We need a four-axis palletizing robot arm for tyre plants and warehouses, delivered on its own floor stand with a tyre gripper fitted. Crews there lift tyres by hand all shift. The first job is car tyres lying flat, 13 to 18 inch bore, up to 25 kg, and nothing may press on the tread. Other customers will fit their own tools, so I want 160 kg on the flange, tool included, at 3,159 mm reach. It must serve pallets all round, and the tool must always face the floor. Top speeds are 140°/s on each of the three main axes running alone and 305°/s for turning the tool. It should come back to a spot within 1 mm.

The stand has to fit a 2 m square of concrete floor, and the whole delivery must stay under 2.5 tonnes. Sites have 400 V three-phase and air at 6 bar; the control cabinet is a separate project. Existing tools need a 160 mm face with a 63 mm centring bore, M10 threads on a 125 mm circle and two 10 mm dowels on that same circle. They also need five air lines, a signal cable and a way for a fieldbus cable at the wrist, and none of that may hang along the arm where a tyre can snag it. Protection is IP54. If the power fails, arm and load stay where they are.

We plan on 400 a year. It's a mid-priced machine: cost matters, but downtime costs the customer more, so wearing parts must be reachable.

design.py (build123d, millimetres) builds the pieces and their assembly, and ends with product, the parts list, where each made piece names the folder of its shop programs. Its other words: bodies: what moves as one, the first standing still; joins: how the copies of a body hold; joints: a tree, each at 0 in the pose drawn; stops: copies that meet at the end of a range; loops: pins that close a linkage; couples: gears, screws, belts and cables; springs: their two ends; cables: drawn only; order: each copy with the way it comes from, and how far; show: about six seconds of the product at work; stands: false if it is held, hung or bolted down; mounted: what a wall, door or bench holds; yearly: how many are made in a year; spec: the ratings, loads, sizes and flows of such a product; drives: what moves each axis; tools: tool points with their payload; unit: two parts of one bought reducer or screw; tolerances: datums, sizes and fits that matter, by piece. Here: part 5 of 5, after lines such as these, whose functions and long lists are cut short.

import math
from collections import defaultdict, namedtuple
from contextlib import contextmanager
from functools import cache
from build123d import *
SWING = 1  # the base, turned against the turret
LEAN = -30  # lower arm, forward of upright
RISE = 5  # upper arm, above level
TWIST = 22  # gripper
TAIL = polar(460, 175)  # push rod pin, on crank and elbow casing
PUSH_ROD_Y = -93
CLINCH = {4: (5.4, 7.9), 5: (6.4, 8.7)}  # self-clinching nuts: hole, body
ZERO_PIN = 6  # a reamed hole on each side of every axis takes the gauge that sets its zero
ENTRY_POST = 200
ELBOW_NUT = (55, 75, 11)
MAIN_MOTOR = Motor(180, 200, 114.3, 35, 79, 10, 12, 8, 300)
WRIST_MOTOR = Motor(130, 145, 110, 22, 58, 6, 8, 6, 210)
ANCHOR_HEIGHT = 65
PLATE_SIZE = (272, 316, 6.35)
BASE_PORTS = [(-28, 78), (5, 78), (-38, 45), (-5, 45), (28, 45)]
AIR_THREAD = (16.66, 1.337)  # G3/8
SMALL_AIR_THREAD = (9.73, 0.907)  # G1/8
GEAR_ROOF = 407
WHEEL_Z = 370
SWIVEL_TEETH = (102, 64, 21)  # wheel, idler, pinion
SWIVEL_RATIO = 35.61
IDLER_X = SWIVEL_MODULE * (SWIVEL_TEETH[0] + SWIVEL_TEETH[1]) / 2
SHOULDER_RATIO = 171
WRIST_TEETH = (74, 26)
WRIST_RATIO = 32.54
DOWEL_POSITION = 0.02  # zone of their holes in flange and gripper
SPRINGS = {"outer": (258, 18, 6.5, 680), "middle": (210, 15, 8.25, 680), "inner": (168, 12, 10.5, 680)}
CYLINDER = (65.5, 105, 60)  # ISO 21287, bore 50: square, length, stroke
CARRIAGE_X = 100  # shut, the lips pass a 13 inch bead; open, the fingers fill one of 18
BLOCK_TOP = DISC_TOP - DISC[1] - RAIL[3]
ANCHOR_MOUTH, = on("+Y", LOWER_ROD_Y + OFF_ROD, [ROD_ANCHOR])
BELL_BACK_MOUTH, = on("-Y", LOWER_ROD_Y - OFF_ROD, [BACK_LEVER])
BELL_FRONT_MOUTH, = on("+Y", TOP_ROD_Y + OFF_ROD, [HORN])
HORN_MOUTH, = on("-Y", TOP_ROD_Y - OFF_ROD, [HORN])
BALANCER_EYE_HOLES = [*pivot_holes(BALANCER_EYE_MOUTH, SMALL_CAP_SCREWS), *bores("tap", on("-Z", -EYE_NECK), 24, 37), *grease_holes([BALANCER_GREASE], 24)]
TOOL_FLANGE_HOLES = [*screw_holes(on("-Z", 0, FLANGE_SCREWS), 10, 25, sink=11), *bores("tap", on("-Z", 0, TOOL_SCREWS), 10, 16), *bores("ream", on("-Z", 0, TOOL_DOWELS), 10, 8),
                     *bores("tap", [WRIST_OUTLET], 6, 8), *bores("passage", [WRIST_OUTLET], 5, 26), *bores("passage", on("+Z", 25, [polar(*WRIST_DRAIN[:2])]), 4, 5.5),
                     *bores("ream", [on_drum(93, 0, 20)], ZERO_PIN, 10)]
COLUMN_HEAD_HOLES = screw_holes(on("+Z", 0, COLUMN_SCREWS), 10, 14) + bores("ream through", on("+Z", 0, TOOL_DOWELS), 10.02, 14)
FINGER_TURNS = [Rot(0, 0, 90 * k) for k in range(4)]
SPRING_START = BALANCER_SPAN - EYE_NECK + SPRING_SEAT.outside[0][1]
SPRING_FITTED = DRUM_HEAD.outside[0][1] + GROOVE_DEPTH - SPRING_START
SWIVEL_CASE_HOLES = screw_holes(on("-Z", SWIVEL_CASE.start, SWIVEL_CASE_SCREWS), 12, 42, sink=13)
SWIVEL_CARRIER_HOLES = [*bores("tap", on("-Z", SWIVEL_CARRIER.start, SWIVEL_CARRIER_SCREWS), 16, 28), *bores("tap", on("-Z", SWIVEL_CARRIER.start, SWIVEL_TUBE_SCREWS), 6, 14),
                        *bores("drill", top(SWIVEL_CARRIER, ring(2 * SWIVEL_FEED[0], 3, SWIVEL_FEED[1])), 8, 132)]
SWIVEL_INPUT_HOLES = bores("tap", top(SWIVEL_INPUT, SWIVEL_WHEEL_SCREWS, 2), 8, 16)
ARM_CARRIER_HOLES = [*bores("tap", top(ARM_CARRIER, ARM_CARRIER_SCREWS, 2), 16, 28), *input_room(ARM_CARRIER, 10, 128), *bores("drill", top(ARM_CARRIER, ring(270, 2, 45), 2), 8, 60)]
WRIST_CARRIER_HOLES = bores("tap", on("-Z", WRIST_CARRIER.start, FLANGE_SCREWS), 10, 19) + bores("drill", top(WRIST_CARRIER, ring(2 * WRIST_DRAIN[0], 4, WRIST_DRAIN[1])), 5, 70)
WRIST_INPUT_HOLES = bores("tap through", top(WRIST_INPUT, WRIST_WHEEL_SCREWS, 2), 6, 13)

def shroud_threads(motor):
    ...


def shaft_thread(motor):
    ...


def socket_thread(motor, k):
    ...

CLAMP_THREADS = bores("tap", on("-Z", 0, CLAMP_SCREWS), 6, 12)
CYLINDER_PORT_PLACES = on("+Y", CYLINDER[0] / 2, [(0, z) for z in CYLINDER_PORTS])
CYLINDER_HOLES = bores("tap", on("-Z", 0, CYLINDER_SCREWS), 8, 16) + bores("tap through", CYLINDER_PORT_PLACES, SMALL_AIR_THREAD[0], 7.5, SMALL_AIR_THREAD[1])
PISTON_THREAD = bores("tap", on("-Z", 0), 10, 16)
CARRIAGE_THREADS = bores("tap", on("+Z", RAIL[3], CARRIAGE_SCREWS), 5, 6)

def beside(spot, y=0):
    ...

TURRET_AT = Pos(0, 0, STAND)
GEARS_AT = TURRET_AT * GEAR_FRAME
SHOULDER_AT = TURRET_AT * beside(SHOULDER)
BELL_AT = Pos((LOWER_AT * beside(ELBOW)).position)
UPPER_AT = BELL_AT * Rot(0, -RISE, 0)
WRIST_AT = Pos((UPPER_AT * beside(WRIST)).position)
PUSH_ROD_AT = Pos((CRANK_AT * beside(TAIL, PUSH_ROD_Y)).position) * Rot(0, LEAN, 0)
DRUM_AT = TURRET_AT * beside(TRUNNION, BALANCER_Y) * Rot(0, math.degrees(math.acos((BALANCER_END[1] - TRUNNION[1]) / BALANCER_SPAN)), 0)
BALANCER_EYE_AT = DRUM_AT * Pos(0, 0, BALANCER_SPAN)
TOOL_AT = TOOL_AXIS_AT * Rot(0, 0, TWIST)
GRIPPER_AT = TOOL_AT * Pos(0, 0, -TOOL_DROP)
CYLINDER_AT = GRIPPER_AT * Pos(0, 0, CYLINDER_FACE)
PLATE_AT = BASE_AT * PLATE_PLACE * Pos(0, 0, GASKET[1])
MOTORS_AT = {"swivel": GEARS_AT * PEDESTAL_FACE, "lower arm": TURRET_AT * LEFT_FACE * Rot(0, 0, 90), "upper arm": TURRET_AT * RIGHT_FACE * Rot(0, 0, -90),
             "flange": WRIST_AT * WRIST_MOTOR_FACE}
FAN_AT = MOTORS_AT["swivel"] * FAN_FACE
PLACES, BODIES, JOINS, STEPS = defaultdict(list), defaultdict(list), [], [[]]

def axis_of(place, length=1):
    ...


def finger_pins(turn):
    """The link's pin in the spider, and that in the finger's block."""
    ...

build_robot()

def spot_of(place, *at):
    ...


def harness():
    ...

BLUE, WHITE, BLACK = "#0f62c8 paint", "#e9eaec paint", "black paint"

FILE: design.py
MADE = {
    ("ductile iron", BLUE): ["Base", "Turret", "Lower arm", "Crank", "Push rod", "Elbow casing", "Balancer drum", "Balancer eye"],
    ("cast iron", BLUE): ["Counterweight"],
    ("aluminium A356", BLUE): ["Connector box", "Gear case", "Upper arm", "Bell crank", "Wrist housing", "Top rod", "Lower rod"],
    ("aluminium 6061-T6", BLUE): ["Small cap", "Large cap", "Elbow cap"],
    ("aluminium 6061-T6", "aluminium"): ["Rod guide", "Finger block"],
    ("aluminium 6061-T6", WHITE): ["Gripper disc"],
    ("alloy steel 42CrMo4", BLUE): ["Rod pin", "Wrist pin", "Trunnion pin"],
    ("alloy steel 42CrMo4", "steel"): ["Fork pin", "Fork spacer", "Elbow shaft", "Elbow spacer", "Bell spacer", "Seal sleeve",
                                       "Idler pin", "Swivel wheel", "Idler", "Swivel pinion", "Wrist wheel", "Wrist pinion"],
    ("alloy steel 42CrMo4", "chrome"): ["Balancer rod"],
    ("steel C45", BLUE): ["Motor adapter", "Drum head"],
    ("steel C45", "steel"): ["Swivel tube", "Wrist tube", "Idler spacer", "Spring seat", "Guide tube"],
    ("steel C45", "brass"): ["Tool flange"],
    ("steel C45", "chrome"): ["Pull rod"],
    ("spring steel", "blackened steel"): ["Outer spring", "Middle spring", "Inner spring"],
    ("mild steel S235", WHITE): ["Frame side", "Frame corner", "Long beam", "Cross beam", "Short beam", "Frame plate", "Frame foot", "Frame pad",
                                 "Column", "Column head", "Column foot", "Finger", "Finger lip", "Finger rest"],
    ("mild steel S235", "zinc steel"): ["Finger link", "Spider", "Service plate"],
    ("mild steel S235", BLUE): ["Gear plate", "Connector plate", "Battery cover", "Lower arm cover", "Casing cover", "Upper arm cover", "Drum cover"],
    ("steel DC01", BLACK): ["Fan shroud"],
    ("steel DC01", "#cfcdc8 paint"): ["Service box", "Service back", "Service lid"],
    ("steel DC01", "steel"): ["Wrist shim"],
    ("foam", "black foam"): ["Box gasket", "Battery gasket", "Service gasket", "Lid gasket"],
    ("acetal (POM)", "white plastic"): ["Harness sleeve"],
    ("FR4", "green plastic"): ["Backup board"],
}


def bought(name, finish, grams, material="steel", holes=(), threads=()):
    tapped = [{"male": False, "d": h.d, "pitch": h.pitch, "from": list(h.at), "to": list(h.at + h.way * h.depth)} for h in holes if h.kind.startswith("tap")]
    return {"bought": name, "finish": finish, "grams": grams, "material": material, "threads": tapped + list(threads)}


def thread(d, pitch, start, end, male=True):
    return [{"male": male, "d": d, "pitch": pitch, "from": [0, 0, start], "to": [0, 0, end]}]


def motor_pieces(kind, name, motor, grams):
    parts = {"stator": shroud_threads(motor), "rotor": shaft_thread(motor), "brake": socket_thread(motor, 0), "encoder": socket_thread(motor, 1)}
    return {f"{kind} {part}": bought(name, "steel" if part == "rotor" else BLACK, mass, holes=holes) for (part, holes), mass in zip(parts.items(), grams)}


def bearing_pieces(kind, name, outer, inner):
    return {f"{kind} {side} ring": bought(name, "ground steel", grams, "bearing steel 100Cr6") for side, grams in (("outer", outer), ("inner", inner))}


def hinge(name, carrier, moves, place, axis=(0, 1, 0), **more):
    return {"name": name, "type": "hinge", "on": carrier, "moves": moves, "at": spot_of(place), "axis": list(axis), **more}


def slide(name, carrier, moves, place, **more):
    return {**hinge(name, carrier, moves, place, axis_of(place), **more), "type": "slide"}


def loop(a, b, place, axis=(0, 1, 0)):
    return {"between": [a, b], "at": spot_of(place), "axis": list(axis)}


def dowel_positions(holes):
    pins = [hole for hole in holes if hole.kind.startswith("ream") and hole.d != ZERO_PIN]
    return {"features": [{"at": spot_of(Pos(hole.at + hole.way * hole.depth / 2)), "d": hole.d, "position": DOWEL_POSITION} for hole in pins]}


def pose(lean, rise, swivel=0, flange=0):
    return {"swivel": swivel, "lower arm": lean - LEAN, "upper arm": rise - RISE, "flange": flange}


SWIVEL_UNIT = "hollow cycloidal reducer with main bearings, size 320C, 35.61:1, 3136 N m"
ARM_UNIT = "cycloidal reducer with main bearings, size 450E, 171:1, 4410 N m"
CRANK_UNIT = "cycloidal reducer with main bearings, size 320E, 171:1, 3136 N m"
WRIST_UNIT = "hollow cycloidal reducer with main bearings, size 50C, 32.54:1, 490 N m"
FAN_UNIT = "axial fan 160 x 38, 200 V 35 W"
CYLINDER_UNIT = "compact air cylinder 50 x 60, inside thread M10"
RAIL_UNIT = "profile rail and carriage 20, standard, 176 long, 17.8 kN"
PIECES = {
    **{name: {"folder": name.lower().replace(" ", "_"), "material": material, "finish": finish} for (material, finish), names in MADE.items() for name in names},
    **{name: {"bought": "ISO4762 " + name.split()[1]} for name in PLACES if name.startswith("Screw M")},
    **motor_pieces("Main motor", "AC servo motor 400 V 5.9 kW, 28.4 N m at 2000 rpm, to 4500 rpm, with shaft seal, 24 V brake of 50 N m and absolute encoder", MAIN_MOTOR, (15500, 7500, 4500, 500)),
    **motor_pieces("Wrist motor", "AC servo motor 400 V 1.7 kW, 8.3 N m at 2000 rpm, to 5000 rpm, with shaft seal, 24 V brake and absolute encoder", WRIST_MOTOR, (5200, 2400, 1600, 400)),
    "Swivel reducer case": bought(SWIVEL_UNIT, BLUE, 28000, holes=SWIVEL_CASE_HOLES),
    "Swivel reducer carrier": bought(SWIVEL_UNIT, "blackened steel", 47000, holes=SWIVEL_CARRIER_HOLES),
    "Swivel reducer centre gear": bought(SWIVEL_UNIT, "steel", 6000, holes=SWIVEL_INPUT_HOLES),
    "Arm reducer case": bought(ARM_UNIT, BLUE, 20000),
    "Arm reducer carrier": bought(ARM_UNIT, "steel", 45000, holes=ARM_CARRIER_HOLES),
    "Arm reducer input gear": bought(ARM_UNIT, "steel", 1400),
    "Crank reducer case": bought(CRANK_UNIT, "steel", 14000),
    "Crank reducer carrier": bought(CRANK_UNIT, "steel", 29000),
    "Crank reducer input gear": bought(CRANK_UNIT, "steel", 1400),
    "Wrist reducer case": bought(WRIST_UNIT, BLUE, 7000),
    "Wrist reducer carrier": bought(WRIST_UNIT, "steel", 6700, holes=WRIST_CARRIER_HOLES),
    "Wrist reducer centre gear": bought(WRIST_UNIT, "steel", 900, holes=WRIST_INPUT_HOLES),
    **{f"{name} O-ring": bought(f"O-ring {size} x 3, NBR", "black rubber", size // 36, "rubber NBR") for name, size in (("Swivel", 375), ("Arm", 323), ("Crank", 279), ("Wrist", 177))},
    **bearing_pieces("Pivot bearing", "taper roller bearing 32008, 40 x 68 x 19", 89, 181),
    **bearing_pieces("Elbow bearing", "taper roller bearing 32012, 60 x 95 x 23", 200, 390),
    **bearing_pieces("Centre bearing", "ball bearing 6824, 120 x 150 x 16", 300, 260),
    **bearing_pieces("Pinion bearing", "sealed ball bearing 6012, 60 x 95 x 18", 230, 190),
    **bearing_pieces("Idler bearing", "ball bearing 6005, 25 x 47 x 12", 45, 35),
    **bearing_pieces("Crank bearing", "sealed ball bearing 6840, 200 x 250 x 24, clearance C3", 1450, 1250),
    **bearing_pieces("Wheel bearing", "ball bearing 6812, 60 x 78 x 10", 58, 48),
    "Trunnion bearing": bought("sealed needle bearing NK 40 x 50 x 20", "ground steel", 80),
    "Rod bush": bought("wrapped composite bush 40 x 44 x 25", "bronze", 50),
    "Guide bush": bought("wrapped composite bush 20 x 23 x 30", "bronze", 23),
    "Thrust washer": bought("bronze thrust washer 40 x 62 x 2", "bronze", 30),
    "Rod wiper": bought("rod wiper 40 x 50 x 7, metal cased, nbr", "black rubber", 14, "rubber"),
    "Breather": bought("sintered breather plug G1/8", "bronze", 8, "brass", threads=thread(*SMALL_AIR_THREAD, -6, 0)),
    "Pivot seal": bought("rotary shaft seal 50 x 68 x 8, type A, nbr", "black rubber", 28, "rubber"),
    "Elbow seal": bought("rotary shaft seal 75 x 95 x 10, type A, nbr", "black rubber", 55, "rubber"),
    "Inner elbow seal": bought("rotary shaft seal 70 x 85 x 8, type A, nbr", "black rubber", 32, "rubber"),
    "Tube seal": bought("rotary shaft seal 100 x 120 x 12, type A, nbr", "black rubber", 85, "rubber"),
    "Pivot nut": bought("self-locking slotted nut M40 x 1.5, size KM8", "steel", 85, threads=thread(40, 1.5, 0, 9, False)),
    "Elbow nut": bought("self-locking slotted nut M55 x 2, size KM11", "steel", 160, threads=thread(ELBOW_NUT[0], 2, 0, ELBOW_NUT[2], False)),
    "Floor anchor": bought("resin anchor stud M16, as far as it stands out of the floor", "zinc steel", 100, threads=thread(16, 2, 0, ANCHOR_HEIGHT)),
    "Anchor washer": {"bought": "ISO7089 M16"},
    "Anchor nut": {"bought": "ISO4032 M16"},
    "Seat nut": {"bought": "ISO7040 M24"},
    "Spider nut": {"bought": "ISO7040 M12"},
    "Pin nut": {"bought": "ISO7040 M6"},
    **{f"Clinch nut M{size}": {"bought": f"CLINCH M{size}"} for size in CLINCH},
    "Gasket washer": {"bought": "ISO7089 M6"},
    "Fork shim": bought("bearing shim ring 60 x 68 x 1, steel", "steel", 6),  # its bore is the 32008's least shoulder, clear of the cage
    "Base washer": {"bought": "ISO7089 M20"},
    "Joint washer": bought("hardened washer 13 x 24 x 2.5, steel, 300 HV", "zinc steel", 6.3),
    "Button screw": {"bought": "ISO7380 M6x12"},
    "Dowel": {"bought": "ISO2338 10x20"},
    "Base dowel": {"bought": "ISO2338 20x40"},
    "Diamond pin": bought("diamond dowel pin 10 x 20, shank p6, head f7, hardened and ground", "ground steel", 10),
    "Base diamond pin": bought("diamond dowel pin 20 x 40, shank p6, head f7, hardened and ground", "ground steel", 78),
    "Blanking screw": {"bought": "ISO4026 M6x6"},
    "Spider pin": bought("shoulder screw 8 x 30, M6, ISO 7379, 12.9", "blackened steel", 19, threads=thread(6, 1, -11, 0)),
    "Block pin": bought("shoulder screw 8 x 70, M6, ISO 7379, 12.9", "blackened steel", 35, threads=thread(6, 1, -11, 0)),
    "Thread plug": bought("set screw ISO 4026 M20x20, steel, hexagon socket 10", "zinc steel", 36, threads=thread(20, 2.5, -20, 0)),
    "Stop pad": bought("rubber buffer 40 x 20 with stud M8", "black rubber", 55, "rubber", threads=thread(8, 1.25, -20, 0)),
    "Grease nipple": bought("grease inlet M10 x 1 with cone head", "zinc steel", 7, threads=thread(10, 1, -5.5, 0)),
    "Grease plug": bought("hexagon screw plug DIN 910 M10x1", "zinc steel", 10, threads=thread(10, 1, -8, 0)),
    "Outlet plug": bought("taper screw plug DIN906 M10x1, steel, hexagon socket 5", "zinc steel", 3.9, threads=thread(10, 1, -8, 0)),
    "Pivot nipple": bought("grease nipple M6, DIN 71412 A, straight", "zinc steel", 3.1, "zinc steel", threads=thread(6, 1, -5.5, 0)),
    "Air port": bought("self-sealing push-in bulkhead port G3/8, 6 mm tube, with barbed hose tail", "nickel", 55, "brass", threads=thread(*AIR_THREAD, -6, 0)),
    "Hose fitting": bought("push-in pneumatic fitting G1/8, 6 mm tube, straight, 10 bar", "nickel", 14, "brass", threads=thread(*SMALL_AIR_THREAD, -6, 0)),
    "Main connector": bought("keyed rectangular connector, size 16, with hood, 500 V 80 A", "aluminium", 620, "aluminium"),
    "Encoder connector": bought("keyed rectangular connector, size 6, 24 pins, with hood", "aluminium", 380, "aluminium"),
    "User connector": bought("keyed round connector, 24 pins, with cap", "aluminium", 70, "aluminium"),
    "Fieldbus outlet": bought("flanged tube outlet, bore 12, with cap", "black plastic", 25, "PA6"),
    "Main power plug": bought("keyed angle plug for motor and brake, 6 pins, 80 A, with cord grip", "dark grey paint", 260, "aluminium", threads=thread(28, 1.5, -7, 0)),
    "Wrist power plug": bought("keyed angle plug for motor and brake, 6 pins, 30 A, with cord grip", "dark grey paint", 160, "aluminium", threads=thread(28, 1.5, -7, 0)),
    "Encoder plug": bought("keyed encoder plug, 10 pins, with cord grip", "nickel", 40, "brass", threads=thread(16, 1.5, -7, 0)),
    "Battery pack": bought("primary lithium battery pack 3.6 V with fuse and keyed plug, in holder", "black plastic", 50, "ABS"),
    "Board standoff": bought("brass board pillar M3, 10 high, stud 6", "brass", 2, "brass", threads=thread(3, 0.5, -6, 0) + thread(3, 0.5, 10, 3, False)),
    "Shroud standoff": bought("male-female hexagon standoff M6 x 12 + 10, 10 across flats, steel", "zinc steel", 8, threads=thread(6, 1, -10, 0) + thread(6, 1, 12, 1, False)),
    "Entry post": bought("male-female hexagon standoff M6 x 200 + 10, 10 across flats, steel", "zinc steel", 136, threads=thread(6, 1, -10, 0) + thread(6, 1, ENTRY_POST, ENTRY_POST - 11, False)),
    "Harness clamp": bought("hinged and cushioned harness clamp, 52 square, with brass M6 inserts", "black plastic", 110, "PA6", CLAMP_THREADS),
    "Cable entry": bought("split cable entry plate with 16 grommets and strain relief, IP54", "black plastic", 190, "PA6"),
    "Service entry": bought("split cable entry plate with 7 grommets, face seal and strain relief, IP54", "black plastic", 45, "PA6"),
    "Earth lug": bought("bare ring terminal 6 mm2, M6", "tin", 2.1, "copper, tinned"),
    "Fan frame": bought(FAN_UNIT, BLACK, 520, "aluminium"),
    "Fan rotor": bought(FAN_UNIT, "grey plastic", 280, "PA6"),
    "Fan guard": bought("wire finger guard for fan 160", "chrome", 70),
    "Air cylinder body": bought(CYLINDER_UNIT, "aluminium", 680, "aluminium", CYLINDER_HOLES),
    "Air cylinder rod": bought(CYLINDER_UNIT, "stainless steel", 190, holes=PISTON_THREAD),
    "Rail": bought(RAIL_UNIT, "ground steel", 390),
    "Carriage": bought(RAIL_UNIT, "ground steel", 300, holes=CARRIAGE_THREADS),
}
PIECES["Balancer rod"]["threads"] = thread(24, 3, 6, 32) + thread(24, 3, -493, -456)
PIECES["Balancer eye"]["threads"] = bought("", "", 0, holes=BALANCER_EYE_HOLES)["threads"]

product = {
    "name": "Four-axis palletizing robot with tyre gripper",
    "yearly": 400,
    "pieces": PIECES,
    "bodies": BODIES,
    "joins": JOINS,
    "tolerances": {"Tool flange": dowel_positions(TOOL_FLANGE_HOLES), "Column head": dowel_positions(COLUMN_HEAD_HOLES)},
    "joints": [
        hinge("swivel", "base", "turret", TURRET_AT * Pos(0, 0, 250), (0, 0, 1), range=[SWING - 180, SWING + 180]),
        # The controller also keeps the angle between the two arms within 30 to 169.5 degrees, and the gripper off frame and floor. Pads stand
        # just past these angles and past the upper arm's top. Here each arm runs its range with the other set to suit
        hinge("lower arm", "turret", "lower arm", SHOULDER_AT * Pos(0, 165, 0), range=[-45 - LEAN, 90 - LEAN], after={"upper arm": -12 - RISE}),
        hinge("upper arm", "turret", "crank", SHOULDER_AT * Pos(0, -225, 0), (0, -1, 0), range=[-120 - RISE, 15.5 - RISE], after={"lower arm": 63 - LEAN}),
        hinge("elbow", "lower arm", "upper arm", BELL_AT),
        hinge("crank pin", "crank", "push rod", PUSH_ROD_AT),
        hinge("bell crank", "lower arm", "bell crank", BELL_AT * Pos(0, 215, 0)),
        hinge("lower rod", "turret", "lower rod", TURRET_AT * ANCHOR_MOUTH),
        hinge("wrist", "upper arm", "wrist", WRIST_AT),
        hinge("top rod", "bell crank", "top rod", BELL_AT * BELL_FRONT_MOUTH),
        hinge("flange", "wrist", "flange", TOOL_AT * Pos(0, 0, -240), (0, 0, 1), range=[-360 - TWIST, 360 - TWIST]),
        hinge("trunnions", "turret", "balancer", DRUM_AT),
        slide("balancer stroke", "balancer", "balancer rod", DRUM_AT * Pos(0, 0, 254)),
        hinge("swivel input", "turret", "swivel input", GEARS_AT * Pos(0, 0, GEAR_ROOF + 8), (0, 0, 1)),
        hinge("idler", "turret", "idler", GEARS_AT * Pos(IDLER_X, 0, WHEEL_Z + 15), (0, 0, 1)),
        hinge("flange input", "wrist", "flange input", TOOL_AT * Pos(0, 0, -160), (0, 0, 1)),
        *[hinge(f"{axis} rotor", "wrist" if axis == "flange" else "turret", f"{axis} rotor", at, axis_of(at)) for axis, at in MOTORS_AT.items()],
        hinge("fan", "turret", "fan", FAN_AT, axis_of(FAN_AT)),
        slide("grip", "flange", "spider", CYLINDER_AT, range=[0, CYLINDER[2]]),
        *[slide(f"finger {k}", "flange", f"finger {k}", GRIPPER_AT * turn * Pos(CARRIAGE_X, 0, BLOCK_TOP + 18) * Rot(0, 90, 0)) for k, turn in enumerate(FINGER_TURNS, 1)],
        *[hinge(f"link {k}", "spider", f"link {k}", low, axis_of(low)) for k, (low, _) in enumerate(map(finger_pins, FINGER_TURNS), 1)],
    ],
    "stops": [{"joint": "grip", "at": end, "between": ["Air cylinder rod-1", "Air cylinder body-1"]} for end in (0, CYLINDER[2])],
    "loops": [
        loop("push rod", "upper arm", UPPER_AT * beside(TAIL, PUSH_ROD_Y)),
        loop("lower rod", "bell crank", BELL_AT * BELL_BACK_MOUTH),
        loop("top rod", "wrist", WRIST_AT * HORN_MOUTH),
        loop("balancer rod", "lower arm", BALANCER_EYE_AT),
        *[loop(f"link {k}", f"finger {k}", high, axis_of(high)) for k, (_, high) in enumerate(map(finger_pins, FINGER_TURNS), 1)],
    ],
    "couples": [
        {"follows": "swivel input", "drive": "swivel", "ratio": -SWIVEL_RATIO, "between": ["Swivel reducer centre gear-1", "Swivel reducer carrier-1"], "unit": True},
        {"follows": "idler", "drive": "swivel input", "ratio": -SWIVEL_TEETH[0] / SWIVEL_TEETH[1], "between": ["Idler-1", "Swivel wheel-1"]},
        {"follows": "swivel rotor", "drive": "idler", "ratio": -SWIVEL_TEETH[1] / SWIVEL_TEETH[2], "between": ["Swivel pinion-1", "Idler-1"]},
        {"follows": "lower arm rotor", "drive": "lower arm", "ratio": 1 - SHOULDER_RATIO, "between": ["Arm reducer input gear-1", "Arm reducer case-1"], "unit": True},
        {"follows": "upper arm rotor", "drive": "upper arm", "ratio": SHOULDER_RATIO, "between": ["Crank reducer input gear-1", "Crank reducer carrier-1"], "unit": True},
        {"follows": "flange input", "drive": "flange", "ratio": WRIST_RATIO, "between": ["Wrist reducer centre gear-1", "Wrist reducer carrier-1"], "unit": True},
        {"follows": "flange rotor", "drive": "flange input", "ratio": -WRIST_TEETH[0] / WRIST_TEETH[1], "between": ["Wrist pinion-1", "Wrist wheel-1"]},
    ],
    # Ratings: the motor's 28.4 and 71 N m (wrist: 8.3 and 23) times the ratio at 80%, or the reducer's own where that is lower.
    # With 160 kg on the flange the lower arm asks 3,330 N m at most to stand (the balancer gives up to 2,750 more), the upper arm 2,210.
    # The ratings hold to half speed. Above it the torque falls: at full speed (4,000 rpm, 345 V of back EMF) a main motor gives 1,900 N m at its joint
    # steadily and 3,800 for the seconds of a lift.
    # The controller limits speed and ramp, stops included, by the load and by the longest reach of a move. The most that all three axes then ask
    # at once, in kN m (peaks: 7.84, 9.65 and 7.84; tilt allowed on the swivel's bearings: 20.6):
    #   load    reach   swivel      arms       ramp         swivel   lower arm   upper arm   tilt
    #   160 kg  1,600   100 deg/s   60 deg/s   100 deg/s2   6.2      6.5         3.9         12.5
    #   160     2,100    90         50         100          6.5      6.1         4.1         14.6
    #   160     3,160    90         50          80          6.7      6.4         4.3         18.6
    #    80     1,600   100         70         150          6.0      5.7         3.0         12.2
    #    80     2,100   100         60         120          6.2      5.3         2.8         12.7
    #    80     3,160   100         60         100          6.5      5.5         3.0         16.0
    # The flange then keeps to 200 deg/s. Top speed is only for an axis that runs alone, the swivel within 2,100, and on a ramp that flattens as the motor's torque falls.
    "drives": [
        {"joint": "swivel", "by": ["Main motor stator-1", "Main motor rotor-1"], "rated": 3136, "peak": 7840, "speed": 140, "brake": True},
        {"joint": "lower arm", "by": ["Main motor stator-2", "Main motor rotor-2"], "rated": 3860, "peak": 9650, "speed": 140, "brake": True},
        {"joint": "upper arm", "by": ["Main motor stator-3", "Main motor rotor-3"], "rated": 3136, "peak": 7840, "speed": 140, "brake": True},
        {"joint": "flange", "by": ["Wrist motor stator-1", "Wrist motor rotor-1"], "rated": 490, "peak": 1225, "speed": 305, "brake": True},
        {"joint": "grip", "by": ["Air cylinder body-1", "Air cylinder rod-1"], "rated": 1057, "peak": 1057, "speed": 200},
    ],
    "tools": [{"on": "Tool flange-1", "at": spot_of(GRIPPER_AT), "payload_kg": 160}],
    "springs": [{"copy": f"{name.title()} spring-1", "from": ["balancer rod", spot_of(DRUM_AT, 0, 0, SPRING_START)],
                 "to": ["balancer", spot_of(DRUM_AT, 0, 0, SPRING_START + SPRING_FITTED)]} for name in reversed(SPRINGS)],
    # Rails, all from the controller's cabinet, which holds their breaker and fuses, through the plate at the back of the base:
    #   400 V three-phase from one servo amplifier an axis: 20 A rated and 50 A peak to each main motor (torsion cable 16, 4 x 6 mm2, 90 C: 28 A in this bundle),
    #   7 A and 19 A to the wrist motor (cable 10, 4 x 1.5 mm2)
    #   24 V, 1.3 A to each brake, from the brake outputs, on two more cores of its motor's cable; a brake holds when its output is off
    #   5 V, 0.2 A and a serial pair to each encoder (cable 8), with 3.6 V from the battery pack through the backup board
    #   200 V, 0.2 A to the swivel motor's fan (cable 6); 24 V, 2 A for the tool on the user cable (12)
    #   earth on a core of each power cable to the motor's or fan's frame, and on wires of their own to base and connector plate
    #   air at 6 bar on five lines (10), two of which go on to the gripper's cylinder; its 5/2 valve, which stays put without power,
    #   stands in the cell with its throttles, non-return valve and pressure switches
    # All that goes up the swivel is robot cable and polyurethane hose for 360 degrees of twist a metre each way.
    # The stop buttons on cabinet and pendant, and the gate of the fence that guards the links, open the amplifiers' contactors and the brake outputs, on two channels.
    "cables": harness(),
    "order": STEPS[0],
    "show": [
        {"move": pose(20, -45, -30), "seconds": 1.5},
        {"move": {"grip": CYLINDER[2]}, "seconds": 0.4},
        {"move": pose(0, -15, -30), "seconds": 1.1},
        {"move": pose(40, -25, 45, 180), "seconds": 2},
        {"move": {"grip": 0}, "seconds": 0.4},
        {"move": pose(LEAN, RISE), "seconds": 2.1},
    ],
    "stands": False,
    "mounted": [f"{piece}-{k}" for piece in ("Frame foot", "Floor anchor") for k in range(1, 9)],
    "spec": {
        "grams": 2_060_000,
        "volts": 400,
        "ip": 54,
        "mates": [["Tool flange-1", "PCD 125"]],
        "work": [{"drive": "grip", "by": "fluid", "out": "finger 1", "travel": 90, "newtons": 60, "rated": 1057}],
        "loads": [{"on": "Tool flange-1", "newtons": 1570}, *({"on": f"Finger lip-{k}", "newtons": 300} for k in range(1, 5))],
        "flows": [{"of": "air", "bar": 6, "in": spot_of(PLATE_AT, *port, PLATE_SIZE[2] + 18), "out": spot_of(CYLINDER_AT * inlet, 0, 0, -4), "bore": 4}
                  for port, inlet in zip(BASE_PORTS, CYLINDER_PORT_PLACES)],
    },
}
